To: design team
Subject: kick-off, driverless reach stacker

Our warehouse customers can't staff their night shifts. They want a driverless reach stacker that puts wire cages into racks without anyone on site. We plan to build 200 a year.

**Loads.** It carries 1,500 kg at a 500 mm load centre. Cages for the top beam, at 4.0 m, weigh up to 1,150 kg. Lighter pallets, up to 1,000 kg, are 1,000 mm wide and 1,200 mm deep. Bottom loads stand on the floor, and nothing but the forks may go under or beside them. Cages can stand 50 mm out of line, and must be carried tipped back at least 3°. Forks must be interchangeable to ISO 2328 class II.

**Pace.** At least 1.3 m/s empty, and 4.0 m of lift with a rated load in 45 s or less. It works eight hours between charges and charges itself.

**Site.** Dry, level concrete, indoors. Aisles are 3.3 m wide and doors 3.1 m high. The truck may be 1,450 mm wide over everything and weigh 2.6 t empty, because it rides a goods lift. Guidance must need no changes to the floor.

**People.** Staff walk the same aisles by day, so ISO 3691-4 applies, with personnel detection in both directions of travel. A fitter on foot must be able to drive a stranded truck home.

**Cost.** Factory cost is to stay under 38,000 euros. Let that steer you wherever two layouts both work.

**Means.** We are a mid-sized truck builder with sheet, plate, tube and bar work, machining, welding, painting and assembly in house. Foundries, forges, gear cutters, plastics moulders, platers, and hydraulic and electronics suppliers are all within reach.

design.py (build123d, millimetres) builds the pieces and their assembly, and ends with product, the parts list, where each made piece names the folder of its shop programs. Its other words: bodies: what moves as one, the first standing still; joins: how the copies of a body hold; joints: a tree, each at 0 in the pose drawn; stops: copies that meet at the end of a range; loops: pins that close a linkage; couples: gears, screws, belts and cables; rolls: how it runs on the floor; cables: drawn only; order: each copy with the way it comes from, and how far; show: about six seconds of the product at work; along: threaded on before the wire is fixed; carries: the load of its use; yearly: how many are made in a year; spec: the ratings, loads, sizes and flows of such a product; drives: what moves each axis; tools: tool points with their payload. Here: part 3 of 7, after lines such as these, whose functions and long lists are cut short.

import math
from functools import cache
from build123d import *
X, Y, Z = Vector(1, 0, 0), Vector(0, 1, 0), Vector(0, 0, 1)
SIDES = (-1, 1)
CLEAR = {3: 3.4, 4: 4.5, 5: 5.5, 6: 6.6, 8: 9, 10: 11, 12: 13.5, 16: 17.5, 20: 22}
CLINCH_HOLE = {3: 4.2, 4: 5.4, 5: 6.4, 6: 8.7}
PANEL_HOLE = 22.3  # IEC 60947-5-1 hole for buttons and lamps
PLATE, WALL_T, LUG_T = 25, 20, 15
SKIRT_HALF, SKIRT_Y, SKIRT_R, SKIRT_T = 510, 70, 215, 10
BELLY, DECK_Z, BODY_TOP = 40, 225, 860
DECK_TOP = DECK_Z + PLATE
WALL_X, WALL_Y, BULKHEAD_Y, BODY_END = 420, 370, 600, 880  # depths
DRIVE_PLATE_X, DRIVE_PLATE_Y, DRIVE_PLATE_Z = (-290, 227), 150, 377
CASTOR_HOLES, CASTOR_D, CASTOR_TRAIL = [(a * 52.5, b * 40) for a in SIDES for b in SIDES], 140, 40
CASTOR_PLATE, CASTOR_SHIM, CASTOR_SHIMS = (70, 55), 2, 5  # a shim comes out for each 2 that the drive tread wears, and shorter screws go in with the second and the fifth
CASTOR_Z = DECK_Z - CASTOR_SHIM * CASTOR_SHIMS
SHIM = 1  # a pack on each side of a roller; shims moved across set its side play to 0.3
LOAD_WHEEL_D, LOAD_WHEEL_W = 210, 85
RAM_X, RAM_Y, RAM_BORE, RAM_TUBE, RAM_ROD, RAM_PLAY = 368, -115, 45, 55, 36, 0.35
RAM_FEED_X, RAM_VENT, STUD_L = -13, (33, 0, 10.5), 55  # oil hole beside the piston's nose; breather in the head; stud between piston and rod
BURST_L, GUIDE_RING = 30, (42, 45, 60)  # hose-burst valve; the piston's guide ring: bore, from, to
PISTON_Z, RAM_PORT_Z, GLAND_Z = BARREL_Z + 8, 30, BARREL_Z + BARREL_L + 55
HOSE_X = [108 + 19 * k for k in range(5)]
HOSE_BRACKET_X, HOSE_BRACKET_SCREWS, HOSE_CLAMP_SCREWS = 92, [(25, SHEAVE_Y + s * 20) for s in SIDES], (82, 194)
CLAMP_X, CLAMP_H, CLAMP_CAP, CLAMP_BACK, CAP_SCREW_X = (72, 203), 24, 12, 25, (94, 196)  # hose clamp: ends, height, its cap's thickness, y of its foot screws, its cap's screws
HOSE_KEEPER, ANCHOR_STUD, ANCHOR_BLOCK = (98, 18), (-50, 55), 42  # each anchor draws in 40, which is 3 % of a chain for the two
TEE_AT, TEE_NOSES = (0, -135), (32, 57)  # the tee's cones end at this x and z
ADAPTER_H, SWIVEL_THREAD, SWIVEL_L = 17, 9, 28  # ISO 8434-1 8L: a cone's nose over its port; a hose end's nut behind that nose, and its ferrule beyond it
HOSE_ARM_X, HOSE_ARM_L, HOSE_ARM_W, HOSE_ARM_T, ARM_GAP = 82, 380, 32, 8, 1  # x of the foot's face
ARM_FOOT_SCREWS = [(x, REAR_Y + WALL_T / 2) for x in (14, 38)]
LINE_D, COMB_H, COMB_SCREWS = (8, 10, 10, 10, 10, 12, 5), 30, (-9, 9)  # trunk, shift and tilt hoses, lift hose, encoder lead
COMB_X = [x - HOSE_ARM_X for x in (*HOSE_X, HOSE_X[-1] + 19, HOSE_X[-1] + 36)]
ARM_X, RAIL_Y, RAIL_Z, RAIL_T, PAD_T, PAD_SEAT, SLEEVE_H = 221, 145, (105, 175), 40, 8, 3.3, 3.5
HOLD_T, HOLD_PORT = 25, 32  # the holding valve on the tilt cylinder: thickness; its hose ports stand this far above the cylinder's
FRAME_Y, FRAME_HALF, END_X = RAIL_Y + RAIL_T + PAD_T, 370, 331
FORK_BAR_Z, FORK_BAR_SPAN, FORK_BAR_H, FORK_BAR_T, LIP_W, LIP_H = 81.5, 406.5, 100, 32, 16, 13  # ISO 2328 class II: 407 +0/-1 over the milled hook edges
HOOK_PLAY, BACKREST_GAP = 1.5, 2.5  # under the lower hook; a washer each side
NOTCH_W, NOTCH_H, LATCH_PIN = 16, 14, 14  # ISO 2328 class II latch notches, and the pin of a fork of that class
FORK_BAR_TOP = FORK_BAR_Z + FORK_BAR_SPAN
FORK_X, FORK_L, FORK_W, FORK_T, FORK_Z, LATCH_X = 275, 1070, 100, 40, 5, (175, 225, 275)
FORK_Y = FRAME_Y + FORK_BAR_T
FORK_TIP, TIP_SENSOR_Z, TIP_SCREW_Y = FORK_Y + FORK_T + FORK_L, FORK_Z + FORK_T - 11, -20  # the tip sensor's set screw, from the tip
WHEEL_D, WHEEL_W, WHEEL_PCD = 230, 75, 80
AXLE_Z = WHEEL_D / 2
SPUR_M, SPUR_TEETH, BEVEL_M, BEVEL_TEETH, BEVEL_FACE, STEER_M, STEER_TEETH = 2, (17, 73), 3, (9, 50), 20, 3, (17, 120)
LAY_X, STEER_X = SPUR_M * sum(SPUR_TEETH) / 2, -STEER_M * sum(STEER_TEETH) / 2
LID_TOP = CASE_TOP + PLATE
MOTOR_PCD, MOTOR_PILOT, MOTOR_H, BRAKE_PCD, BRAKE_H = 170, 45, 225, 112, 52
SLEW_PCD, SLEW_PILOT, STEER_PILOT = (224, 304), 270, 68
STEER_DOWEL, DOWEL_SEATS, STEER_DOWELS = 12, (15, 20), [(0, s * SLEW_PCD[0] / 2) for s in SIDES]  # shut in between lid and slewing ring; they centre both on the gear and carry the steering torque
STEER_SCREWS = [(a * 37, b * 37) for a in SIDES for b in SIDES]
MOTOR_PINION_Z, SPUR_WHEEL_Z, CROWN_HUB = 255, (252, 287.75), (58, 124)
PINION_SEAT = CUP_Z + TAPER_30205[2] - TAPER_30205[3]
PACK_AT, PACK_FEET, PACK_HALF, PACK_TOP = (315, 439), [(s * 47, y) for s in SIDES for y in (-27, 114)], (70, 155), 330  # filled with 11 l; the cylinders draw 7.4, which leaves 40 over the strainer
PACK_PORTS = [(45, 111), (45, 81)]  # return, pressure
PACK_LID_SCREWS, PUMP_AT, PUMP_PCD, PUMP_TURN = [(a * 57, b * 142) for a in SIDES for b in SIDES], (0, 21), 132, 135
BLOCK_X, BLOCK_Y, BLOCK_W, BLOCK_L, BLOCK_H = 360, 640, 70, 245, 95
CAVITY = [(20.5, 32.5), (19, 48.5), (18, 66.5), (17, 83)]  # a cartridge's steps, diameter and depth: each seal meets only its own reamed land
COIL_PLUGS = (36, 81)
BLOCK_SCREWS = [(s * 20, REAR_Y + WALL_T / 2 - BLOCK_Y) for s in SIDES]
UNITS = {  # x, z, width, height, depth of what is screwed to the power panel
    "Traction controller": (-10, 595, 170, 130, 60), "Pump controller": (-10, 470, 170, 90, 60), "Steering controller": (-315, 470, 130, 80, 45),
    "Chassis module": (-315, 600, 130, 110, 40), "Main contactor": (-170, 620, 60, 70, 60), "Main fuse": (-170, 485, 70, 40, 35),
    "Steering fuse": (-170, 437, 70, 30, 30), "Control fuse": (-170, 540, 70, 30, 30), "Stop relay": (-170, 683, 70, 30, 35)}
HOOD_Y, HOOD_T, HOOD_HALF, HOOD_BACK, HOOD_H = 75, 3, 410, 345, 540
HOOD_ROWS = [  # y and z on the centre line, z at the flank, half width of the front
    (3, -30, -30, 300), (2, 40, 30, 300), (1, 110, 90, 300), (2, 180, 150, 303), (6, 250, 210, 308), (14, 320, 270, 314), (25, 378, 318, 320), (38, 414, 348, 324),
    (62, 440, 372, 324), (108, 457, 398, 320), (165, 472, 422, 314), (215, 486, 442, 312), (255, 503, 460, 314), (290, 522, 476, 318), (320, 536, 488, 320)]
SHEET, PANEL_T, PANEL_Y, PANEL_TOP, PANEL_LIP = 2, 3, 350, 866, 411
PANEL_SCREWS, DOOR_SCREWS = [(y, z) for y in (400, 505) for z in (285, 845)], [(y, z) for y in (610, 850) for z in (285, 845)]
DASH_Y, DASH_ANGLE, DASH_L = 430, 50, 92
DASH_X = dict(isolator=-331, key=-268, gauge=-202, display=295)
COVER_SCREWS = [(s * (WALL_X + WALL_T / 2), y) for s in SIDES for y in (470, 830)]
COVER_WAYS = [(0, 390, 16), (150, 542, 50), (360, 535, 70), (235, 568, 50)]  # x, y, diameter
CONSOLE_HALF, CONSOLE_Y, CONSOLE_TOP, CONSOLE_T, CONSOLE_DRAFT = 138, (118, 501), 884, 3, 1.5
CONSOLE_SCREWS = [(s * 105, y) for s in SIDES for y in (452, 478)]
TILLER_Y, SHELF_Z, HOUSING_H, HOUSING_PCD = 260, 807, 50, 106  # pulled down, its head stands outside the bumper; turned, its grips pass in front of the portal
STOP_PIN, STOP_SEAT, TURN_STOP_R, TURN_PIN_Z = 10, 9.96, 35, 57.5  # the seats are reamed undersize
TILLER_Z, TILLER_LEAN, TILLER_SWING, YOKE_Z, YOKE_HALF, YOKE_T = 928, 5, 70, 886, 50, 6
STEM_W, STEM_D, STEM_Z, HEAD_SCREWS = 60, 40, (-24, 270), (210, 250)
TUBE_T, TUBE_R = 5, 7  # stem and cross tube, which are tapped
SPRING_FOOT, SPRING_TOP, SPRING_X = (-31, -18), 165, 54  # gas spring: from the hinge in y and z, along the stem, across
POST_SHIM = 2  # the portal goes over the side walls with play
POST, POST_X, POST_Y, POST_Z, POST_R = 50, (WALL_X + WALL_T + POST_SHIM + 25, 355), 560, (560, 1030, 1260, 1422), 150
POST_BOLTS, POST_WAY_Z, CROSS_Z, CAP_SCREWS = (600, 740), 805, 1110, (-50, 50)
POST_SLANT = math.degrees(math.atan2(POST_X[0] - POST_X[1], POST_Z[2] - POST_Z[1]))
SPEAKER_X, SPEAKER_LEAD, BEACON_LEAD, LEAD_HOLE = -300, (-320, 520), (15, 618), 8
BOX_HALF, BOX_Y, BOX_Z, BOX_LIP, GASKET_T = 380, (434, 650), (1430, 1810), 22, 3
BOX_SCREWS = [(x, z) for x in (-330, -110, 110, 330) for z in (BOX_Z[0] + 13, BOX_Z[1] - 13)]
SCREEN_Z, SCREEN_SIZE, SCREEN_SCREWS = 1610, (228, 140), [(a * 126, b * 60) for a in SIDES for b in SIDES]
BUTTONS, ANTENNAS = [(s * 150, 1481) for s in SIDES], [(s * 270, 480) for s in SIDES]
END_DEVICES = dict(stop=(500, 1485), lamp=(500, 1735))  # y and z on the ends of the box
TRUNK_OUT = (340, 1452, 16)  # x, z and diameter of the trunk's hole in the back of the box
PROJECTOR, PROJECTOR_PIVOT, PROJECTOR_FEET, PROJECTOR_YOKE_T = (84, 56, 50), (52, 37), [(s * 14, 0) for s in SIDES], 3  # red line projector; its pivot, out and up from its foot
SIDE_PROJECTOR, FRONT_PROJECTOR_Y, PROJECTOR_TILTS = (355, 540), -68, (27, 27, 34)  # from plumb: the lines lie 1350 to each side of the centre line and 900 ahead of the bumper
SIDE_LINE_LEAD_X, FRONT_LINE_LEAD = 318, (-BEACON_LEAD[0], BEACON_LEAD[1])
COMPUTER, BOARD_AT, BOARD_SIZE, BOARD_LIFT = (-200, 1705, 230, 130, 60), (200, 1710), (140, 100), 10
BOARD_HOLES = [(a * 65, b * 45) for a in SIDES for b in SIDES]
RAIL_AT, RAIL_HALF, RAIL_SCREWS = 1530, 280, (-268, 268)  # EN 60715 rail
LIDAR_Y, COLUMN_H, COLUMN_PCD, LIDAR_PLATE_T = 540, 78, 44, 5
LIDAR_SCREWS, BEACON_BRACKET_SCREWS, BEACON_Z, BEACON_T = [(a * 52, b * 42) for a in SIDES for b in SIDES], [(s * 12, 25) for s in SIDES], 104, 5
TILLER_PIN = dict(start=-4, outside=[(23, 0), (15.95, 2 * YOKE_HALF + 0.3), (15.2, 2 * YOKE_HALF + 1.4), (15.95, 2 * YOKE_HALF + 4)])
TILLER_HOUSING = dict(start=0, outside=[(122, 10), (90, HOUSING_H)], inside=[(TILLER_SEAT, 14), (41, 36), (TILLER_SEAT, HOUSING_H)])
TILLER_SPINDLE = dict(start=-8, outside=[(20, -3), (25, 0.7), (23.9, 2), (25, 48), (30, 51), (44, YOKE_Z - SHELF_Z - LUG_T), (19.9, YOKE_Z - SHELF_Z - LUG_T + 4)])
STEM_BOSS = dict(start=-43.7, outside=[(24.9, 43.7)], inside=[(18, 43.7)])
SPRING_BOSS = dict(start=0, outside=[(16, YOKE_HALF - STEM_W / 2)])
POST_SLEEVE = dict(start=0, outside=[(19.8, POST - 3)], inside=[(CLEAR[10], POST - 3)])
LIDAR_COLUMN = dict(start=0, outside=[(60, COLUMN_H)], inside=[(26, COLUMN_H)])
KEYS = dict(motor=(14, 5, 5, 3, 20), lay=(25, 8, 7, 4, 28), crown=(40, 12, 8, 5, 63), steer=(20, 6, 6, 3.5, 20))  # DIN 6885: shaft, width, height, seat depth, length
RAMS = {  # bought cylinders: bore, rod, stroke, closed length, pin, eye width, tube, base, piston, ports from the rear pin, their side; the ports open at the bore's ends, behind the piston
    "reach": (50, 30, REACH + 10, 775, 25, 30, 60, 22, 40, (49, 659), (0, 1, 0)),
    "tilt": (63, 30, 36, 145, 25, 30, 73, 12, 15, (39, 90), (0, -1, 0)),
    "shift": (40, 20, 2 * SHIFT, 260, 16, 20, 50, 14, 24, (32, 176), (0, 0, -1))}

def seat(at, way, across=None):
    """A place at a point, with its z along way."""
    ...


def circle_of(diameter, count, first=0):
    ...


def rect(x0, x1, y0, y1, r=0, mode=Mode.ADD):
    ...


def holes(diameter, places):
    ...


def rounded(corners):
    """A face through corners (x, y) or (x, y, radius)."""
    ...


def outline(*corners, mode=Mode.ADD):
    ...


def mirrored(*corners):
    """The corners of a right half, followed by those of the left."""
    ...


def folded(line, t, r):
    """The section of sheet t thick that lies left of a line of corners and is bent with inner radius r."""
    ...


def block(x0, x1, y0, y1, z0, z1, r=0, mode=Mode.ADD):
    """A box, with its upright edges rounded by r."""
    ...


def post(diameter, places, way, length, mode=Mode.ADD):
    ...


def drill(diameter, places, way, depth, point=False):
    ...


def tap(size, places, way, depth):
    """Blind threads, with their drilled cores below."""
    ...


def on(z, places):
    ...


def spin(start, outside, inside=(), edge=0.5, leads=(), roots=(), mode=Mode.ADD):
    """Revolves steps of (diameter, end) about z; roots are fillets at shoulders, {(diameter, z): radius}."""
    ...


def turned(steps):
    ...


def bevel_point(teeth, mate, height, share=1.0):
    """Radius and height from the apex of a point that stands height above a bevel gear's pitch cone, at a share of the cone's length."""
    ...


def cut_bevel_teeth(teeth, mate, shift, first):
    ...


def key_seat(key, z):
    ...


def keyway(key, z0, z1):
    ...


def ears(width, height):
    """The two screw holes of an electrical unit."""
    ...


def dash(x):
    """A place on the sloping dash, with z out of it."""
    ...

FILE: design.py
def make_top_cover():
    top, foot = BODY_TOP + SHEET, (dash(0) * Pos(0, -DASH_L / 2)).position
    half = WALL_X + WALL_T
    with BuildPart() as cover:
        with BuildSketch(Plane.YZ.offset(-half)):
            folded([(BODY_END, top), (DASH_Y, top), (foot.Y, foot.Z)], SHEET, SHEET)
        extrude(amount=2 * half)
        for s in SIDES:
            block(s * (WALL_X - 2), s * half, 300, DASH_Y + 10, 700, top, mode=Mode.SUBTRACT)
        block(-67, 67, 300, DASH_Y + 10, 700, top, mode=Mode.SUBTRACT)
        block(-62, 62, TILLER_Y + 56, DASH_Y + 20, BODY_TOP, top, 8)  # a tongue closes the console's slot behind the tiller
        with Locations(*[dash(x) for x in DASH_X.values()]):
            Cylinder(PANEL_HOLE / 2, 3 * SHEET, mode=Mode.SUBTRACT)
        drill(CLEAR[5], on(top, COVER_SCREWS), -Z, SHEET)
        drill(CLINCH_HOLE[5], on(top, CONSOLE_SCREWS), -Z, SHEET)
        drill(CLEAR[8], [(BLOCK_X + x, BLOCK_Y + y, top) for x, y in BLOCK_SCREWS] + on(top, ARM_FOOT_SCREWS), -Z, SHEET)
        for x, y, d in COVER_WAYS:
            drill(d, [(x, y, top)], -Z, SHEET)
    return cover.part


def console_body(t):
    """The console's outside, or with t the room inside it; its walls lean in by the mould's draft."""
    (front, back), low, top = CONSOLE_Y, 690 - t, CONSOLE_TOP - t
    lean = lambda z: t + (z - 690) * math.tan(math.radians(CONSOLE_DRAFT))
    side = rounded([(front + lean(low), low), (back - lean(low), low), (back - lean(top), top, 11 - t), (TILLER_Y - 60 + 0.4 * t, top, 60 - t), (front + lean(815), 815 - 0.45 * t, 34 - t)])
    section = rounded(mirrored((CONSOLE_HALF - lean(600), 600), (CONSOLE_HALF - lean(900), 900)))
    solid = Solid.extrude(Plane.YZ.offset(-200) * side, X * 400) & Solid.extrude(Plane.XZ * section, Y * 600)
    return solid.fillet(10 - t, [e for e in solid.edges() if abs(e.center().X) > 100 and e.center().Z > 700])


def under_console():
    """The console's lower edge follows the hood and the dash."""
    foot = (dash(0) * Pos(0, -DASH_L / 2)).position
    hood = [(HOOD_Y + y, DECK_TOP + z + 4) for y, z, *_ in HOOD_ROWS[9:13]]
    side = rounded([(60, 640), (560, 640), (560, BODY_TOP + SHEET), (DASH_Y - 1, BODY_TOP + SHEET), (foot.Y - 1, foot.Z + 1), (WALL_Y - 6, foot.Z + 1), *hood[::-1], (150, 704), (60, 704)])
    return Solid.extrude(Plane.YZ.offset(-200) * side, X * 400)


def console_bosses():
    return [Solid.make_cone(7, 7.3, CONSOLE_TOP - BODY_TOP - SHEET - 1, Plane(at)) for at in on(BODY_TOP + SHEET, CONSOLE_SCREWS)]


def make_console():
    with BuildPart() as console:
        add(console_body(0))
        add([console_body(CONSOLE_T), under_console()], mode=Mode.SUBTRACT)
        add(console_bosses())
        with BuildSketch(Plane.XY.offset(CONSOLE_TOP)):  # open to the rear, so that it draws off past the tiller
            outline(*mirrored((70, TILLER_Y - 70, 65), (70, CONSOLE_Y[1] + 20)))
        extrude(amount=BODY_TOP - CONSOLE_TOP, taper=CONSOLE_DRAFT, mode=Mode.SUBTRACT)
        with Locations(*on(CONSOLE_TOP, CONSOLE_SCREWS)):
            CounterBoreHole(CLEAR[5] / 2, 5.25, 4, CONSOLE_TOP - BODY_TOP)
    return console.part


def side_panel():
    """The right one; it hides the hood's flange behind its lip and ends at the post."""
    face = WALL_X + WALL_T + PANEL_T
    with BuildPart() as panel:
        with BuildSketch(Plane.XY.offset(DECK_TOP + 1)):
            folded([(PANEL_LIP, PANEL_Y), (face, PANEL_Y), (face, POST_Y - POST / 2 - 3)], PANEL_T, PANEL_T)
        extrude(amount=PANEL_TOP - DECK_TOP - 1)
        drill(CLEAR[6], [(face, *at) for at in PANEL_SCREWS], -X, PANEL_T)
    return panel.part


def make_right_panel():
    return side_panel()


def make_left_panel():
    with BuildPart() as panel:
        add(side_panel())
        mirror(about=Plane.YZ, mode=Mode.REPLACE)
    return panel.part


def make_battery_door():
    with BuildPart() as door:
        with BuildSketch():
            rect(POST_Y + POST / 2 + 3, BODY_END, DECK_TOP + 1, PANEL_TOP, 5)
            holes(CLEAR[6], DOOR_SCREWS)
            for k in range(5):  # air for the battery
                rect(690, 815, 700 + 16 * k, 706 + 16 * k, 2.9, Mode.SUBTRACT)
        extrude(amount=PANEL_T)
    return door.part


# Tiller
def turn_stops():
    """The two pins that end the tiller's turn at 90 degrees each way."""
    angle = math.radians(90) + math.asin(STOP_PIN / TURN_STOP_R)
    return [(s * TURN_STOP_R * math.sin(angle), TURN_STOP_R * math.cos(angle)) for s in SIDES]


def swing_stop():
    """One pin behind the stem ends its swing both ways: y and z from the hinge."""
    behind = STEM_D / 2 + 8
    at = Vector(0, behind, behind * math.tan(math.radians(TILLER_SWING / 2))).rotate(Axis.X, TILLER_LEAN)
    return at.Y, at.Z


def make_tiller_housing():
    with BuildPart() as housing:
        spin(**TILLER_HOUSING)
        drill(CLEAR[8], on(0, circle_of(HOUSING_PCD, 4, 45)), Z, 10)
        drill(STOP_SEAT, on(HOUSING_H, turn_stops()), -Z, 20, point=True)
    return housing.part


def make_tiller_spindle():
    with BuildPart() as spindle:
        spin(**TILLER_SPINDLE)
        drill(STOP_SEAT, [(0, 22, TURN_PIN_Z)], -Y, 19, point=True)
        tap(6, [(0, 0, TILLER_SPINDLE["start"])], Z, 12)
    return spindle.part


def make_tiller_yoke():
    high = TILLER_Z - YOKE_Z
    across = lambda y, z: [(-YOKE_HALF, y, high + z)]
    with BuildPart() as yoke:
        with BuildSketch(Plane.XZ.offset(-42)):
            folded([(-YOKE_HALF, high + 42), (-YOKE_HALF, 0), (YOKE_HALF, 0), (YOKE_HALF, high + 42)], YOKE_T, 8)
        extrude(amount=84)
        with BuildSketch(Plane.YZ.offset(-YOKE_HALF)):
            outline((-42, 0), (42, 0), (42, high + 42, 10), (-42, high + 42, 30))
        extrude(amount=2 * YOKE_HALF, mode=Mode.INTERSECT)
        drill(20, [(0, 0, 0)], Z, YOKE_T)
        drill(16, across(0, 0) + across(*swing_stop()), X, 2 * YOKE_HALF)
        drill(6, [(YOKE_HALF, SPRING_FOOT[0], high + SPRING_FOOT[1])], -X, YOKE_T)
    return yoke.part


def make_tiller_stem():
    with BuildPart() as stem:
        with BuildSketch(Plane.XY.offset(STEM_Z[0])):
            RectangleRounded(STEM_W, STEM_D, TUBE_R)
            RectangleRounded(STEM_W - 2 * TUBE_T, STEM_D - 2 * TUBE_T, TUBE_R - TUBE_T, mode=Mode.SUBTRACT)
        extrude(amount=STEM_Z[1] - STEM_Z[0])
        drill(25, [(-STEM_W / 2, 0, 0)], X, STEM_W)
        drill(5, [(0, STEM_D / 2, z) for z in HEAD_SCREWS], -Y, TUBE_T)
    return stem.part


def make_stem_boss():
    return turned(STEM_BOSS)


def make_spring_boss():
    with BuildPart() as boss:
        spin(**SPRING_BOSS)
        drill(6, [(0, 0, 0)], Z, SPRING_BOSS["outside"][0][1])
    return boss.part


def make_tiller_pin():
    return turned(TILLER_PIN)


# Portal and control box
def post_line():
    return [(POST_X[0], POST_Z[0]), (POST_X[0], POST_Z[1]), (POST_X[1], POST_Z[2]), (POST_X[1], POST_Z[3])]


def make_post():
    """The right one, on y = 0; turned round it is the left."""
    with BuildPart() as tube:
        with BuildLine(Plane.XZ) as path:
            FilletPolyline(*post_line(), radius=POST_R)
        with BuildSketch(Plane((POST_X[0], 0, POST_Z[0]))):
            RectangleRounded(POST, POST, 6)
            RectangleRounded(POST - 6, POST - 6, 3, mode=Mode.SUBTRACT)
        sweep(path=path.line)
        drill(CLEAR[10], [(POST_X[0] - POST / 2, 0, z) for z in POST_BOLTS], X, 3)
        drill(20, [(POST_X[0] + POST / 2, 0, z) for z in POST_BOLTS], -X, 3)
        drill(25, [(POST_X[0] - POST / 2, 0, POST_WAY_Z)], X, 3)
    return tube.part


def make_post_shim():
    with BuildPart() as shim:
        with BuildSketch():
            rect(2 - POST / 2, POST / 2 - 2, POST_BOLTS[0] - 25, POST_BOLTS[1] + 25, 4)
            holes(CLEAR[10], [(0, z) for z in POST_BOLTS])
        extrude(amount=POST_SHIM)
    return shim.part


def make_post_sleeve():
    return turned(POST_SLEEVE)


def cross_tube_half():
    slant = math.radians(POST_SLANT)
    return POST_X[0] - (CROSS_Z - POST_Z[1]) * math.tan(slant) - POST / 2 / math.cos(slant)


def speaker_screws():
    return [(SPEAKER_X + s * 68, 0) for s in SIDES]


def make_cross_tube():
    half, lean = cross_tube_half(), 40 * math.tan(math.radians(POST_SLANT))
    with BuildPart() as tube:
        with BuildSketch(Plane.YZ.offset(-half - POST)):
            RectangleRounded(POST - 10, POST, TUBE_R)
            RectangleRounded(POST - 10 - 2 * TUBE_T, POST - 2 * TUBE_T, TUBE_R - TUBE_T, mode=Mode.SUBTRACT)
        extrude(amount=2 * (half + POST))
        with BuildSketch(Plane.XZ.offset(-POST)):
            outline(*mirrored((half + lean, -40), (half - lean, 40)))
        extrude(amount=2 * POST, mode=Mode.INTERSECT)
        drill(5, [(x, 5 - POST / 2, z) for x, z in speaker_screws()], Y, TUBE_T)
    return tube.part


def make_post_cap():
    with BuildPart() as cap:
        with BuildSketch():
            rect(-POST / 2, POST / 2, CAP_SCREWS[0] - 15, CAP_SCREWS[1] + 15, 6)
            holes(28, [(0, 0)])
            holes(CLEAR[6], [(0, y) for y in CAP_SCREWS])
        extrude(amount=BOX_Z[0] - POST_Z[3])
    return cap.part


def box_nuts():
    return [(COMPUTER[0] + a, COMPUTER[1] + b) for a, b in ears(*COMPUTER[2:4])] + [(x, RAIL_AT) for x in RAIL_SCREWS]


def side_projectors():
    """The feet of the two on the roof, with y looking out."""
    return [Pos(s * SIDE_PROJECTOR[0], SIDE_PROJECTOR[1], BOX_Z[1]) * Rot(0, 0, -90 * s) for s in SIDES]


def roof_leads():
    return [BEACON_LEAD, FRONT_LINE_LEAD, *[(s * SIDE_LINE_LEAD_X, SIDE_PROJECTOR[1]) for s in SIDES]]


def make_box_shell():
    (front, back), (low, top) = BOX_Y, BOX_Z
    rear = lambda places: [(x, back, z) for x, z in places]
    with BuildPart() as shell:
        with BuildSketch(Plane.YZ.offset(SHEET - BOX_HALF)):
            folded([(front, low + BOX_LIP), (front, low), (back, low), (back, top), (front, top), (front, top - BOX_LIP)], SHEET, SHEET)
        extrude(amount=2 * (BOX_HALF - SHEET))
        drill(CLINCH_HOLE[4], [(x, front, z) for x, z in BOX_SCREWS], Y, SHEET)
        drill(25, [(s * POST_X[1], POST_Y, low) for s in SIDES], Z, SHEET)
        drill(CLINCH_HOLE[6], [(s * POST_X[1], POST_Y + y, low) for s in SIDES for y in CAP_SCREWS], Z, SHEET)
        drill(LEAD_HOLE, [(*SPEAKER_LEAD, low)], Z, SHEET)
        drill(LEAD_HOLE, on(top, roof_leads()), -Z, SHEET)
        drill(CLINCH_HOLE[5], [(foot * Pos(*at)).position for foot in side_projectors() for at in PROJECTOR_FEET], -Z, SHEET)
        drill(TRUNK_OUT[2], rear([TRUNK_OUT[:2]]), -Y, SHEET)
        drill(PANEL_HOLE, on(top, ANTENNAS), -Z, SHEET)
        drill(25, [(0, LIDAR_Y, top)], -Z, SHEET)
        drill(CLEAR[5], [(a, LIDAR_Y + b, top) for a, b in circle_of(COLUMN_PCD, 3, 90)], -Z, SHEET)
        drill(CLINCH_HOLE[5], rear(box_nuts()), -Y, SHEET)
        drill(CLINCH_HOLE[3], rear([(BOARD_AT[0] + a, BOARD_AT[1] + b) for a, b in BOARD_HOLES]), -Y, SHEET)
    return shell.part


def make_box_end():
    with BuildPart() as end:
        with BuildSketch():
            rect(*BOX_Y, *BOX_Z, 2 * SHEET)
            holes(PANEL_HOLE, END_DEVICES.values())
        extrude(amount=SHEET)
    return end.part


def make_roof_doubler():
    """Carries the lidar's column across the roof, from fold to fold."""
    with BuildPart() as plate:
        with BuildSketch():
            rect(-90, 90, BOX_Y[0] + 6 - LIDAR_Y, BOX_Y[1] - 6 - LIDAR_Y, 10)
            rect(FRONT_LINE_LEAD[0] - 12, BEACON_LEAD[0] + 12, BEACON_LEAD[1] - 12 - LIDAR_Y, BOX_Y[1], 10, Mode.SUBTRACT)  # clear of two grommets
            holes(25, [(0, 0)])
            holes(CLEAR[5], circle_of(COLUMN_PCD, 3, 90))
        extrude(amount=LIDAR_PLATE_T)
    return plate.part


def make_box_gasket():
    """Foam, which the lid squeezes by a third, down to the spacers on its screws."""
    with BuildPart() as gasket:
        with BuildSketch():
            rect(-BOX_HALF, BOX_HALF, *BOX_Z, 4)
            rect(12 - BOX_HALF, BOX_HALF - 12, BOX_Z[0] + BOX_LIP, BOX_Z[1] - BOX_LIP, 4, Mode.SUBTRACT)
            holes(8, BOX_SCREWS)
        extrude(amount=GASKET_T)
    return gasket.part


def make_box_lid():
    width, height = SCREEN_SIZE
    with BuildPart() as lid:
        with BuildSketch():
            rect(-BOX_HALF, BOX_HALF, *BOX_Z, 4)
            rect(-width / 2, width / 2, SCREEN_Z - height / 2, SCREEN_Z + height / 2, 3, Mode.SUBTRACT)
            holes(CLEAR[4], BOX_SCREWS + [(x, SCREEN_Z + z) for x, z in SCREEN_SCREWS])
            holes(PANEL_HOLE, BUTTONS + [(0, BUTTONS[0][1])])
        extrude(amount=SHEET)
    return lid.part


def make_io_board():
    with BuildPart() as board:
        with BuildSketch():
            Rectangle(*BOARD_SIZE)
            holes(3.2, BOARD_HOLES)
        extrude(amount=1.6)
    return board.part


def make_lidar_column():
    with BuildPart() as column:
        spin(**LIDAR_COLUMN)
        tap(5, on(0, circle_of(COLUMN_PCD, 3, 90)), Z, 14)
        tap(5, on(COLUMN_H, circle_of(COLUMN_PCD, 3, 90)), -Z, 14)
    return column.part


def make_lidar_plate():
    with BuildPart() as plate:
        with BuildSketch():
            rect(-78, 78, -60, 60, 10)
            holes(24, [(0, 0)])
            holes(CLEAR[5], circle_of(COLUMN_PCD, 3, 90) + LIDAR_SCREWS)
        extrude(amount=LIDAR_PLATE_T)
    return plate.part


def make_beacon_bracket():
    """Stands behind the lidar, in the mast's shadow, and carries the beacon and the front projector above its beam; its origin is that of the lidar."""
    with BuildPart() as bracket:
        with BuildSketch(Plane.YZ.offset(-24)):
            folded([(55 + BEACON_T, 10), (55 + BEACON_T, BEACON_Z), (FRONT_PROJECTOR_Y - 16, BEACON_Z)], BEACON_T, BEACON_T)
        extrude(amount=48)
        drill(CLEAR[5], [(x, 55, z) for x, z in BEACON_BRACKET_SCREWS], Y, BEACON_T)
        drill(PANEL_HOLE, [(0, 0, BEACON_Z)], -Z, BEACON_T)
        drill(5, [(x, FRONT_PROJECTOR_Y, BEACON_Z) for x, _ in PROJECTOR_FEET], -Z, BEACON_T)
    return bracket.part


# Bought standard parts
HEADS = {  # across, height, key
    "ISO4762": {3: (5.5, 3, 2.5), 4: (7, 4, 3), 5: (8.5, 5, 4), 6: (10, 6, 5), 8: (13, 8, 6), 10: (16, 10, 8), 12: (18, 12, 10), 16: (24, 16, 14), 20: (30, 20, 17)},
    "ISO7380": {4: (7.6, 2.2, 2.5), 5: (9.5, 2.75, 3), 6: (10.5, 3.3, 4), 8: (14, 4.4, 5)},
    "ISO4017": {10: (16, 6.4, 0), 12: (18, 7.5, 0), 16: (24, 10, 0)},
    "ISO10642": {5: (11.2, 3.1, 3)}}


def hexagon(across, z0, z1, mode=Mode.ADD):
    add(Solid.extrude(rounded(circle_of(across / math.cos(math.radians(30)), 6)).moved(Pos(0, 0, z0)), Z * (z1 - z0)), mode=mode)


@cache
def make_screw(name):
    standard, size, length = SCREWS[name]
    across, high, key = HEADS[standard][size]
    shank = [(0, -length), (size / 2 - 0.5, -length), (size / 2, 0.5 - length)]
    head = {"ISO4762": [(size / 2, 0), (across / 2, 0), (across / 2, 0.9 * high), (across / 2 - 0.1 * high, high), (0, high)],
            "ISO7380": [(size / 2, 0), (across / 2, 0), (across / 2, 0.2 * high), (0.4 * across, 0.65 * high), (0.24 * across, high), (0, high)],
            "ISO4017": [(size / 2, 0), (0, 0)], "ISO10642": [(size / 2, -high), (across / 2, 0), (0, 0)]}[standard]
    top = high * (standard != "ISO10642")
    with BuildPart() as screw:
        revolve(Plane.XZ * rounded(shank + head), Axis.Z)
        hexagon(key, top - 0.55 * high, top, Mode.SUBTRACT) if key else hexagon(across, 0, high)
    return screw.part


def ring(outside, bore, length, edge=0.3):
    return turned(dict(start=0, outside=[(outside, length)], inside=[(bore, length)], edge=edge))


def make_set_screw():
    with BuildPart() as screw:
        spin(-4, [(4, 0)], leads={(4, -4): (0.75, 0.75)}, edge=0.3)
        hexagon(2, -1.5, 0, Mode.SUBTRACT)
    return screw.part


def make_rubber_washer():
    return ring(14, 6.2, 1.5, 0)


def make_pad_sleeve():
    return ring(8.9, 6.4, SLEEVE_H, 0)


def make_lid_spacer():
    return ring(8, 4.3, SHEET, 0)


def make_roller_shim():
    return ring(55, 45.1, SHIM, 0)


def make_guide_ring():
    """A split tape that centres the piston, so that the gap behind its seal is 0.2 at most."""
    bore, low, top = GUIDE_RING
    with BuildPart() as tape:
        spin(low, [(RAM_BORE - 0.04, top)], [(bore, top)], edge=0)
        block(0, RAM_BORE, -1, 1, low, top, mode=Mode.SUBTRACT)
    return tape.part


def make_arm_bush():
    return turned(dict(start=0.1 - ARM_GAP, outside=[(18, 0), (12.05, HOSE_ARM_T)], inside=[(10.06, HOSE_ARM_T)], edge=0))


def make_arm_pivot():
    with BuildPart() as screw:
        spin(-13, [(8, 0), (9.98, 10), (16, 17)], edge=0.3)
        hexagon(5, 13, 17, Mode.SUBTRACT)
    return screw.part


def make_nut(size, across, high):
    with BuildPart() as nut:
        hexagon(across, 0, high)
        drill(size, [(0, 0, 0)], Z, high)
    return nut.part


def make_clinch_nut(size, across, high):
    return turned(dict(start=-0.9, outside=[(CLINCH_HOLE[size], 0), (across, high)], inside=[(size, high)], edge=0))


@cache
def make_grommet(hole):
    return turned(dict(start=-SHEET - 2, outside=[(hole + min(3, hole / 4), -SHEET), (hole, 0), (hole + 7, 2)], inside=[(hole - 4, 2)], edge=0))


def make_cable_bush():
    return turned(dict(start=-WALL_T - POST_SHIM - PANEL_T, outside=[(25.3, 0), (32, 2)], inside=[(21, 2)], edge=0))


def make_lead_bush():
    return turned(dict(start=-SKIRT_T, outside=[(16.3, 0), (21, 2)], inside=[(12, 2)], edge=0))


def make_leg_plug():
    return turned(dict(start=-8, outside=[(12.3, 0), (17, 1.5)], inside=[(8, -1)], edge=0))

def make_wheel_locknut():
    with BuildPart() as nut:
        spin(0, [(52, 9)], [(35, 9)])
        with PolarLocations(26, 4):
            Box(4, 5, 20, mode=Mode.SUBTRACT)
        with Locations(Rot(0, 0, 45) * seat((26, 0, 4.5), X)):
            Cylinder(2.5, 6, mode=Mode.SUBTRACT)  # the grub screw that presses its threaded insert onto the axle
    return nut.part


def make_ring_nut():
    with BuildPart() as nut:
        spin(0, [(29, 6)], [(22, 6)], edge=0)
        drill(3, on(0, circle_of(29, 6)), Z, 6)
    return nut.part


@cache
def make_dowel(diameter, length):
    return turned(dict(start=0, outside=[(diameter, length)], edge=0.8))


@cache
def make_circlip(groove, thick, lug_high, back):
    """DIN 471, sprung into its groove."""
    with BuildPart() as clip:
        with BuildSketch():
            with Locations((0, 0.2 * back)):
                Circle(groove / 2 + 0.8 * back)
            rect(-1.3 * lug_high, 1.3 * lug_high, -groove / 2 - lug_high, 0)
            Circle(groove / 2 + lug_high, mode=Mode.INTERSECT)
            Circle(groove / 2, mode=Mode.SUBTRACT)
            rect(-0.4 * lug_high, 0.4 * lug_high, -groove, 0, mode=Mode.SUBTRACT)
        extrude(amount=thick)
    return clip.part


def make_bore_circlip():
    """DIN 472, 72 x 2.5."""
    with BuildPart() as clip:
        with BuildSketch():
            Circle(37.5)
            holes(65, [(0, -1)])
            rect(-6, 6, -40, 0, mode=Mode.SUBTRACT)
        extrude(amount=2.5)
    return clip.part


@cache
def make_key(name):
    _, width, height, _, length = KEYS[name]
    with BuildPart() as key:
        with BuildSketch():
            SlotOverall(length, width)
        extrude(amount=height)
    return key.part


@cache
def make_bush(bore, outside, length):
    """A wrapped bush, as much oversize as its press fit takes."""
    return ring(outside + (0.08 if outside > 30 else 0.05), bore + (0.1 if bore > 50 else 0.06), length)


@cache
def make_o_ring(bore, cord):
    with BuildPart() as seal:
        Torus((bore + cord) / 2, cord / 2)
    return seal.part


@cache
def make_lip_seal(shaft, outside, width):
    """A U-section with its open side toward +z."""
    r, h = shaft / 2, (outside - shaft) / 2
    with BuildPart() as seal:
        revolve(Plane.XZ * rounded([(r + a * h, b * width) for a, b in ((0.1, 0), (0.93, 0), (1, 0.1), (1, 0.85), (0.9, 1), (0.72, 1), (0.5, 0.45), (0.28, 1), (0.12, 1), (0, 0.8))]), Axis.Z)
    return seal.part


def race(pitch, middle, ball, side):
    """The V of a ball row, which is drawn as a ridge on the inner ring; side is 1 on the outer ring."""
    r = pitch / 2 + 0.03 * side
    return [(r, middle - ball), (r + ball, middle), (r, middle + ball)]


def broken(r, z0, z1, inward, corner=0.5):
    return [(r + corner * inward, z0), (r, z0 + corner), (r, z1 - corner), (r + corner * inward, z1)]


@cache
def make_bearing_ring(bore, outside, width, side, z=None):
    pitch, (z0, z1) = bore + 0.38 * (outside - bore), z or (0, width)
    track = race(pitch, width / 2, min(0.14 * (outside - bore), 0.3 * width), side)
    with BuildPart() as part:
        revolve(Plane.XZ * rounded([(track[0][0], z0), *track, (track[0][0], z1), *broken((outside if side > 0 else bore) / 2, z0, z1, -side)[::-1]]), Axis.Z)
    return part.part


@cache
def make_taper_ring(sizes, side):
    """The cup, with its back on z = 0, or the cone with its caged rollers drawn as one band."""
    bore, outside, width, cone, cup = sizes
    track = lambda z: outside / 2 - 0.33 * (outside - bore) / 2 + 0.25 * z + 0.03 * side
    if side > 0:
        corners = [(track(0), 0), *broken(outside / 2, 0, cup, -1), (track(cup), cup)]
    else:
        rib = bore / 2 + 0.22 * (outside - bore)
        corners = [*broken(bore / 2, width - cone, width, 1, corner=1), (rib, width), (rib, cup), (track(cup - 1), cup - 1), (track(2.5), 2.5), (rib - 2, 2.5), (rib - 2, width - cone)]
    with BuildPart() as part:
        revolve(Plane.XZ * rounded(corners), Axis.Z)
    return part.part


@cache
def make_buffer(length, stud):
    return turned(dict(start=-stud, outside=[(8, 0), (30, length)], edge=1))


def make_shoulder_screw():
    with BuildPart() as screw:
        spin(-9.5, [(6, 0), (7.98, 8), (13, 13.5)], edge=0.3)
        hexagon(4, 10.5, 13.5, Mode.SUBTRACT)
    return screw.part


def make_wire_eye():
    with BuildPart() as eye:
        spin(-11, [(6, 0), (14, 4)])
        with Locations(seat((0, 0, 11), Y)):
            Torus(7, 2.5)
    return eye.part


def make_oil_plug():
    with BuildPart() as plug:
        spin(-12, [(14, 0), (19, 4)])
        hexagon(6, -2, 4, Mode.SUBTRACT)
    return plug.part


def make_breather():
    with BuildPart() as breather:
        spin(-6, [(5, 0), (7, 8)], edge=0.3)
        hexagon(8, 0, 3)
        drill(2, [(0, 0, -6)], Z, 14)
    return breather.part


def make_piston_stud():
    return turned(dict(start=-STUD_L, outside=[(16, 0)], edge=0.6))


def make_standoff():
    return ring(CLINCH_HOLE[3], 3, SHEET + BOARD_LIFT, 0)


# Bought wheels
def make_drive_tread():
    with BuildPart() as tread:
        revolve(Plane.XZ * rounded([(95, -WHEEL_W / 2), (AXLE_Z, -WHEEL_W / 2, 6), (AXLE_Z, WHEEL_W / 2, 6), (95, WHEEL_W / 2)]), Axis.Z)
    return tread.part


def make_drive_rim():
    with BuildPart() as rim:
        revolve(Plane.XZ * rounded([(25, -8), (86, -8, 6), (88, -WHEEL_W / 2), (95, -WHEEL_W / 2), (95, WHEEL_W / 2), (88, WHEEL_W / 2), (86, 6, 6), (25, 6)]), Axis.Z)
        drill(CLEAR[12], on(-8, circle_of(WHEEL_PCD, 5)), Z, 14)
    return rim.part


def make_load_tread():
    with BuildPart() as tread:
        revolve(Plane.XZ * rounded([(85, 5), (LOAD_WHEEL_D / 2, 5, 6), (LOAD_WHEEL_D / 2, 5 + LOAD_WHEEL_W, 6), (85, 5 + LOAD_WHEEL_W)]), Axis.Z)
    return tread.part


def make_load_hub():
    """On the stub axle's z; two M7 seats for 6208 bearings."""
    r = 79.99 / 2
    with BuildPart() as hub:
        revolve(Plane.XZ * rounded([(r, 14), (52, 14), (56, 38), (74, 38), (78, 5), (85, 5), (85, 90), (78, 90), (74, 56), (56, 56), (52, 81), (r, 81), (r, 61), (35, 61), (35, 34), (r, 34)]), Axis.Z)
    return hub.part


def make_castor_plate():
    x, y = CASTOR_PLATE
    with BuildPart() as plate:
        block(-x, x, -y, y, -8, 0, 12)
        spin(-42, [(40, -36), (24, -22), (84, -8)], edge=0)
        drill(CLEAR[10], on(-8, CASTOR_HOLES), Z, 8)
    return plate.part


def castor_axle():
    return Vector(0, CASTOR_TRAIL, CASTOR_D / 2 - CASTOR_Z)


def make_castor_fork():
    axle = castor_axle()
    with BuildPart() as fork:
        spin(-35.95, [(86, -22.05)], [(24.1, -22.05)], edge=0)
        for x in (-41, 35):
            with BuildSketch(Plane.YZ.offset(x)):
                outline((-20, -30), (-62, -60, 20), (-62, -125, 15), (axle.Y + 22, axle.Z - 32, 20), (axle.Y + 22, -120, 40), (20, -30))
            extrude(amount=6)
        post(20, [axle - X * 41], X, 82)
        post(16, [(-41, -50, -112)], X, 82)
        post(30, [(0, -50, -112)], Z, 62)
    return fork.part


def make_castor_wheel():
    with BuildPart() as wheel:
        revolve(Plane.XZ * rounded([(10.04, -34.9), (24, -34.9), (26, -12), (50, -12), (52, -30), (CASTOR_D / 2, -30, 6), (CASTOR_D / 2, 30, 6), (52, 30), (50, 12), (26, 12), (24, 34.9), (10.04, 34.9)]), Axis.Z)
    return wheel.part


# Bought parts of the drive unit
def make_bevel_pinion():
    """Its origin is the apex of the pitch cones, on the wheel's axle."""
    teeth, mate = BEVEL_TEETH
    share, tip = 1 - BEVEL_FACE / (BEVEL_M * math.hypot(teeth, mate) / 2), 1.45 * BEVEL_M
    toe, heel, back = bevel_point(teeth, mate, tip, share), bevel_point(teeth, mate, tip), bevel_point(teeth, mate, -4)
    collar = PINION_SEAT - SHIM - AXLE_Z
    with BuildPart() as pinion:
        revolve(Plane.XZ * rounded([(0, toe[1]), toe, heel, back, (0, back[1])]), Axis.Z)
        cut_bevel_teeth(teeth, mate, 0.45, 180 / teeth)
        spin(back[1] - 1, [(20, 82), (32, collar), (25.02, SPUR_WHEEL_Z[1] + 14 - AXLE_Z)])
        key_seat("lay", sum(SPUR_WHEEL_Z) / 2 - AXLE_Z)
    return pinion.part


def make_crown_wheel():
    mate, teeth = BEVEL_TEETH
    share, tip = 1 - BEVEL_FACE / (BEVEL_M * math.hypot(teeth, mate) / 2), 0.55 * BEVEL_M
    near, far, bore = CROWN_HUB[0] - LAY_X, CROWN_HUB[1] - SHIM - LAY_X, KEYS["crown"][0] / 2
    with BuildPart() as crown:
        revolve(Plane.XZ * rounded([(bore, near), (30, near), (32, 18), bevel_point(teeth, mate, -11, share), bevel_point(teeth, mate, tip, share), bevel_point(teeth, mate, tip),
                                    bevel_point(teeth, mate, -14), (31, 28), (30, far), (bore, far)]), Axis.Z)
        cut_bevel_teeth(teeth, mate, -0.45, 0)
        keyway("crown", near, far)
    return crown.part


@cache
def make_slew_ring(side):
    track = race(260, 19, 9, side)
    with BuildPart() as part:
        if side < 0:
            revolve(Plane.XZ * rounded([(100, 0), (track[0][0], 0), *track, (track[0][0], 35), (100, 35)]), Axis.Z)
            with Locations(*on(35, circle_of(SLEW_PCD[0], 8, 22.5))):
                CounterBoreHole(CLEAR[10] / 2, 8.75, 11)
            drill(STEER_DOWEL, on(0, STEER_DOWELS), Z, DOWEL_SEATS[1] + 0.3)
        else:
            revolve(Plane.XZ * rounded([(track[0][0], 3), (165, 3), (165, 38), (SLEW_PILOT / 2 - 0.03, 38), (SLEW_PILOT / 2 - 0.03, 42), (track[0][0], 42), *track[::-1]]), Axis.Z)
            drill(12, on(38, circle_of(SLEW_PCD[1], 8, 22.5)), -Z, 26)
    return part.part


def make_traction_stator():
    with BuildPart() as motor:
        spin(-8, [(MOTOR_PILOT - 0.05, 0), (190, 15), (150, 40), (140, MOTOR_H - 30), (150, MOTOR_H)], edge=1)
        with Locations((0, 0, (MOTOR_H + 10) / 2)):
            with PolarLocations(70, 16, 11.25):
                Box(10, 5, MOTOR_H - 70)
        block(-38, 38, -112, -60, 120, 190, 8)  # terminal box
        drill(20.06, [(0, 0, -8)], Z, MOTOR_H + 8)
        drill(81, [(0, 0, 35)], Z, MOTOR_H - 60)
        drill(CLEAR[8], on(0, circle_of(MOTOR_PCD, 4, 45)), Z, 15)
        drill(6, on(MOTOR_H, circle_of(BRAKE_PCD, 3, 90)), -Z, 18)
    return motor.part


def make_traction_rotor():
    low = MOTOR_PINION_Z - LID_TOP
    with BuildPart() as rotor:
        spin(low - 4, [(14, low - 1.1), (13.4, low), (14, low + 25), (20, 35.1), (30, 50), (80, MOTOR_H - 40), (30, MOTOR_H - 25.1), (20, MOTOR_H + 32), (10, MOTOR_H + BRAKE_H + 20)], edge=0.3)
        key_seat("motor", low + 12.5)
        key_seat("steer", MOTOR_H + 16)
    return rotor.part


def make_brake_magnet():
    with BuildPart() as brake:
        spin(0, [(128, 8), (124, 20), (128, BRAKE_H)], [(40, 8), (96, 16), (40, BRAKE_H)])
        drill(CLEAR[6], on(0, circle_of(BRAKE_PCD, 3, 90)), Z, BRAKE_H)
        drill(4, on(BRAKE_H, circle_of(74, 2)), -Z, 10)
    return brake.part


def make_brake_disc():
    with BuildPart() as disc:
        spin(4, [(36, 8.1), (94, 15.9), (36, 28)], [(20, 28)], edge=0)
        keyway("steer", 4, 28)
    return disc.part


def make_motor_encoder():
    with BuildPart() as encoder:
        block(-43, 43, -8, 8, 0, 3, 7)
        spin(0, [(58, 32)], [(10.2, 24)], edge=1)
        drill(10.2, [(0, 0, 0)], Z, 5)
        drill(CLEAR[4], on(0, circle_of(74, 2)), Z, 3)
    return encoder.part


def steering_drop():
    """From the steering motor's flange down to the pinion's underside."""
    return LID_TOP - 1 - DRIVE_PLATE_Z - PLATE


def make_steering_motor():
    with BuildPart() as motor:
        block(-45, 45, -45, 45, 0, 10, 8)
        spin(-24, [(STEER_PILOT - 0.05, 0), (80, 95)], edge=1)
        block(-30, 30, -30, 30, 95, 215, 8)
        spin(215, [(55, 245)], edge=2)  # absolute encoder
        drill(25.06, [(0, 0, -24)], Z, 30)
        drill(61, [(0, 0, 0)], Z, 30)
        drill(CLEAR[6], on(0, STEER_SCREWS), Z, 10)
    return motor.part


def make_steering_shaft():
    low = steering_drop()
    with BuildPart() as shaft:
        spin(low - 4, [(20, low - 1.3), (19, low), (20, low + 27), (25, 0.1), (60, 29.9)], edge=0.3)
        key_seat("steer", low + 13.5)
    return shaft.part


# Bought hydraulics
def eye(pin, width, x, way):
    post(2 * pin, [(x, -width / 2, 0)], Y, width)
    block(x, x + way * (pin + 3), -width / 2, width / 2, -0.7 * pin, 0.7 * pin)
    drill(pin + 0.05, [(x, -width / 2, 0)], Y, width)


def ram_ports(name):
    *_, tube, _, _, ports, side = RAMS[name]
    return [seat(X * x + Vector(side) * (tube / 2 + 12), side, X) for x in ports]


@cache
def make_barrel(name):
    bore, rod, stroke, closed, pin, width, tube, base, piston, ports, side = RAMS[name]
    neck, side = pin + 2, Vector(side)
    with BuildPart() as barrel:
        post(tube, [(neck, 0, 0)], X, closed - 2 * neck - (3 if name == "tilt" else 8))
        post(22, [X * x for x in ports], side, tube / 2 + 12)
        eye(pin, width, 0, 1)
        drill(bore, [(neck + base, 0, 0)], X, piston + stroke)
        drill(rod + 0.08, [(neck + base, 0, 0)], X, closed)
        drill(5, [X * x for x in ports], side, tube)
        drill(14, [at.position for at in ram_ports(name)], -side, 12.5)
    return barrel.part


@cache
def make_rod(name):
    bore, rod, _, closed, pin, width, _, base, piston, *_ = RAMS[name]
    with BuildPart() as part:
        post(bore - 0.08, [(pin + 2 + base, 0, 0)], X, piston)
        post(rod, [(pin + 2 + base, 0, 0)], X, closed - 2 * (pin + 2) - base)
        eye(pin, width, closed, -1)
    return part.part


def make_port_adapter():
    with BuildPart() as adapter:
        spin(-11, [(14, ADAPTER_H)])
        hexagon(19, 0, 7)
        drill(6, [(0, 0, -11)], Z, ADAPTER_H + 11)
    return adapter.part


def hose_end(hose):
    """Its origin is the nose of the cone that it seals on; its nut turns on the stem, and is drawn with it."""
    with BuildPart() as fitting:
        spin(0, [(12, 8), (hose + 6, SWIVEL_L)], [(6, SWIVEL_L)])
        hexagon(17, -SWIVEL_THREAD, 6)
        drill(14, [(0, 0, 0)], -Z, SWIVEL_THREAD)
        drill(6, [(0, 0, 0)], Z, 6)
    return fitting.part


def make_hose_fitting():
    return hose_end(LINE_D[1])


def make_lift_hose_fitting():
    return hose_end(LINE_D[5])


def hold_ports(y):
    near, far = RAMS["tilt"][9]
    return [(0, y), (far - near, y)]


def make_holding_valve():
    """It lies on the tilt cylinder's two ports, with no hose between; each of its two cartridges opens only while the pump feeds the other side."""
    top = HOLD_PORT + 18
    with BuildPart() as valve:
        block(-18, hold_ports(0)[1][0] + 18, -18, top, 0, HOLD_T, 3)
        post(19, on(HOLD_T / 2, hold_ports(top)), Y, 26)
        drill(14.2, on(0, hold_ports(0)), Z, HOLD_T)
        drill(18, on(5, hold_ports(0)), Z, 6)  # oil runs round each bolt to its cross hole
        drill(14, on(HOLD_T, hold_ports(HOLD_PORT)), -Z, 13)
        drill(6, on(HOLD_T, hold_ports(HOLD_PORT)), -Z, 19)
        drill(5, on(8, hold_ports(0)), Y, HOLD_PORT)
    return valve.part


def make_hollow_bolt():
    with BuildPart() as bolt:
        spin(-HOLD_T - 11, [(14, 0)])
        hexagon(19, 0, 7)
        drill(6, [(0, 0, -HOLD_T - 11)], Z, 23)
        drill(5, [(0, -7, 8 - HOLD_T)], Y, 14)
    return bolt.part


def make_hose_banjo():
    """The hose leaves along +x."""
    with BuildPart() as fitting:
        spin(-11, [(14, 0), (22, 20)])
        hexagon(19, 20, 26)
        post(15, [(0, 0, 10)], X, 35)
        drill(6, [(0, 0, -11)], Z, 24)
        drill(6, [(0, 0, 10)], X, 35)
    return fitting.part


def tee_noses():
    side, top = TEE_NOSES
    return [seat((s * side, 0, RAM_PORT_Z), X * s) for s in SIDES] + [Pos(0, 0, top)]


def make_lift_tee():
    side, top = TEE_NOSES
    with BuildPart() as tee:
        block(-20, 20, -32, 15, 0, 10, 4)
        block(-20, 20, -12, 15, 0, 45, 4)
        post(14, [(-side, 0, RAM_PORT_Z)], X, 2 * side)
        post(14, [(0, 0, RAM_PORT_Z)], Z, top - RAM_PORT_Z)
        drill(6, [(-side, 0, RAM_PORT_Z)], X, 2 * side)
        drill(7, [(0, 0, RAM_PORT_Z)], Z, top)
        drill(CLEAR[8], [(0, -22, 0)], Z, 10)
    return tee.part


def snap_seats(lines, z0, z1):
    """Seats for lines (x, diameter), which are pressed in from -y."""
    for x, d in lines:
        drill(d - 0.2, [(x, 0, z0)], Z, z1 - z0)
        block(x - 0.4 * d, x + 0.4 * d, -20, 0, z0, z1, mode=Mode.SUBTRACT)


def make_hose_comb():
    with BuildPart() as comb:
        block(0, COMB_X[-1] + 10, -12, 12, -COMB_H / 2, COMB_H / 2, 2)
        snap_seats(list(zip(COMB_X, LINE_D)), -COMB_H / 2, COMB_H / 2)
        drill(5, [(0, 0, z) for z in COMB_SCREWS], X, 15)
    return comb.part


def make_burst_valve():
    """It sits in the cylinder's port and shuts when a hose fails: 16 l/min is 0.34 m/s at the forks."""
    with BuildPart() as valve:
        spin(-11, [(14, 0), (18.5, BURST_L)])
        hexagon(19, 0, BURST_L - 2)
        drill(14, [(0, 0, BURST_L)], -Z, 13)
        drill(6, [(0, 0, -11)], Z, BURST_L + 11)
    return valve.part


def make_pressure_sensor():
    with BuildPart() as sensor:
        spin(-11, [(14, 0), (18, 42)])
        hexagon(19, 0, 9)
        block(-8, 8, -16, 0, 26, 42, 2)  # its plug
    return sensor.part


def clamp_half(y0, y1, screw_hole, depth):
    """The two halves meet on y = 0, and squeeze the trunk cable and the four hoses by 0.5."""
    block(*CLAMP_X, y0, y1, 0, CLAMP_H, 2)
    for x, d in zip(HOSE_X, LINE_D):
        drill(d - 0.5, [(x, 0, 0)], Z, CLAMP_H)
    drill(screw_hole, [(x, y0, CLAMP_H / 2) for x in CAP_SCREW_X], Y, depth)


def make_hose_clamp():
    with BuildPart() as clamp:
        clamp_half(0, CLAMP_BACK + 9, 6, 16)
        drill(CLEAR[6], [(x, CLAMP_BACK, 0) for x in HOSE_CLAMP_SCREWS], Z, CLAMP_H)
    return clamp.part


def make_clamp_cap():
    with BuildPart() as cap:
        clamp_half(-CLAMP_CAP, 0, CLEAR[6], CLAMP_CAP)
    return cap.part


def cartridge():
    """A cartridge with a land for each step of its cavity, and two coils with their plugs."""
    lands = [step for (d, _), (_, z) in zip(CAVITY[:0:-1], CAVITY[-2::-1]) for step in ((14, -z - 5), (d - 0.1, -z - 1))]
    spin(-80, [*lands, (14, -20), (20.4, -14), (22, 0), (20, 12), (38, 55), (20, 57), (38, 100), (20, 108)], edge=0)
    hexagon(27, 0, 10)
    for z in COIL_PLUGS:
        block(15, 32, -10, 10, z - 11, z + 11, 3)


def make_solenoid_valve():
    with BuildPart() as valve:
        cartridge()
    return valve.part


def make_lift_valve():
    with BuildPart() as valve:
        cartridge()
        spin(108, [(8, 114), (24, 124)])  # lowers the forks by hand
    return valve.part


def make_oil_tank():
    x, y = PACK_HALF
    with BuildPart() as tank:
        block(-x, x, -y, y, 0, PACK_TOP, 20)
        block(3 - x, x - 3, 3 - y, y - 3, 3, PACK_TOP, 17, Mode.SUBTRACT)
        post(20, on(0, PACK_FEET), Z, 24)
        post(20, on(PACK_TOP, PACK_LID_SCREWS), -Z, 20)
        drill(6, on(PACK_TOP, PACK_LID_SCREWS), -Z, 16)
        drill(8, on(0, PACK_FEET), Z, 18)
    return tank.part


def pump_screws():
    return [(PUMP_AT[0] + x, PUMP_AT[1] + y) for x, y in circle_of(PUMP_PCD, 2, PUMP_TURN)]


def make_gear_pump():
    """The tank's lid, with the pump, its strainer and the return filter hanging in the oil."""
    x, y = PACK_HALF
    with BuildPart() as pump:
        block(-x, x, -y, y, 0, 24, 20)
        post(80, [(*PUMP_AT, 0)], -Z, 90)
        post(16, [(*PUMP_AT, -90)], -Z, 195)
        post(60, [(*PUMP_AT, -285)], -Z, 35)
        post(40, [(*PACK_PORTS[0], 0)], -Z, 110)
        post(34, [(-15, -115, 24)], Z, 25)  # filler cap with breather and dipstick, behind the hood
        drill(14, on(24, PACK_PORTS), -Z, 13)
        drill(CLEAR[6], on(0, PACK_LID_SCREWS), Z, 24)
        drill(8, on(24, pump_screws()), -Z, 18)
    return pump.part


def make_pump_motor():
    with BuildPart() as motor:
        spin(0, [(114, 20), (110, 150), (114, 175)], edge=2)
        with BuildSketch():
            RectangleRounded(PUMP_PCD + 18, 28, 10, rotation=PUMP_TURN)
        extrude(amount=12)
        block(-30, 30, -80, -45, 95, 150, 6)  # terminal box
        drill(CLEAR[8], on(0, circle_of(PUMP_PCD, 2, PUMP_TURN)), Z, 12)
    return motor.part


def make_chain_anchor():
    low, top = ANCHOR_STUD
    with BuildPart() as anchor:
        spin(low, [(16, top)])
        block(-14, 14, -11, 11, top, top + ANCHOR_BLOCK, 3)
        post(8, [(-17, 0, top + ANCHOR_BLOCK - 12)], X, 34)
    return anchor.part


def make_fork():
    """ISO 2328 class II A; the flanks are grooved for the tip sensor's lead."""
    heel, tip, top = FORK_Y + FORK_T, FORK_TIP, FORK_Z + FORK_T
    lip = FORK_Y - LIP_W - 0.3
    flank = lip - 12 * math.tan(math.radians(20))
    with BuildPart() as fork:
        with BuildSketch(Plane.YZ.offset(-FORK_W / 2)):
            outline((FORK_Y, FORK_Z, 50), (tip - 520, FORK_Z), (tip, top - 22, 4), (tip, top, 4), (heel, top, 18), (heel, FORK_BAR_TOP + 26, 12), (FRAME_Y + 1, FORK_BAR_TOP + 26, 8), (FRAME_Y + 1, FORK_BAR_TOP - 12),
                    (flank, FORK_BAR_TOP - 12), (lip, FORK_BAR_TOP), (FORK_Y, FORK_BAR_TOP), (FORK_Y, FORK_BAR_Z - HOOK_PLAY), (lip, FORK_BAR_Z - HOOK_PLAY), (flank, FORK_BAR_Z + 12),
                    (FRAME_Y + 1, FORK_BAR_Z + 12), (FRAME_Y + 1, FORK_BAR_Z - 22, 6), (FORK_Y, FORK_BAR_Z - 22))
        extrude(amount=FORK_W)
        for x in (-FORK_W / 2, FORK_W / 2 - 7):
            with BuildSketch(Plane.YZ.offset(x)):
                folded([(FORK_Y + 16, 300), (FORK_Y + 16, top - 15), (tip - 60, top - 15)], 8, 26)
            extrude(amount=7, mode=Mode.SUBTRACT)
        block(-FORK_W / 2, FORK_W / 2, tip - 78, tip - 58, TIP_SENSOR_Z - 5.5, TIP_SENSOR_Z + 5.5, mode=Mode.SUBTRACT)
        block(-14, 14, tip - 85, tip - 40, FORK_Z, top, 6, Mode.SUBTRACT)  # a window, in which the sensor is plugged and from which it is pushed out
        drill(12.2, [(0, tip, TIP_SENSOR_Z)], -Y, 37)  # it slides in, up to a shoulder
        drill(10.5, [(0, tip, TIP_SENSOR_Z)], -Y, 45)
        drill(4, [(0, tip + TIP_SCREW_Y, top)], -Z, top - TIP_SENSOR_Z)
        drill(LATCH_PIN + 0.1, [(0, FORK_Y - LIP_W / 2, FORK_BAR_TOP)], Z, 26)
    return fork.part


def make_fork_latch():
    return turned(dict(start=-36, outside=[(LATCH_PIN, 0), (8, 6), (22, 16)], edge=1))


# Bought electrics
def housing(width, height, depth, r=6):
    """A box with a base plate and two screw ears, lying on z = 0."""
    block(-width / 2 - 15, width / 2 + 15, -height / 2, height / 2, 0, 4, 4)
    block(-width / 2, width / 2, -height / 2, height / 2, 4, depth, r)
    drill(CLEAR[5], on(0, ears(width, height)), Z, 4)


def studs(name):
    """Power terminals on a unit's front: a controller has B+, B- and its motor's gland, and the stop relay three plugs."""
    _, _, width, _, depth = UNITS[name]
    return [(width * k, 0, depth) for k in ((-0.33, 0, 0.33) if "controller" in name or "relay" in name else (-0.3, 0.3) if "module" not in name else ())]


@cache
def make_unit(name):
    _, _, width, height, depth = UNITS[name]
    with BuildPart() as unit:
        housing(width, height, depth)
        if studs(name):
            post(20 if width > 100 else 16, studs(name), Z, 12)
        else:
            post(14, module_sockets(), Z, 12)
        if "controller" in name:
            block(-25, 25, height / 2 - 24, height / 2 - 6, depth, depth + 12, 3)  # signal plug
    return unit.part


def module_sockets():
    return [(21 * (a - 2.5), 28 * (b - 1.5), UNITS["Chassis module"][4]) for b in range(4) for a in range(6)]
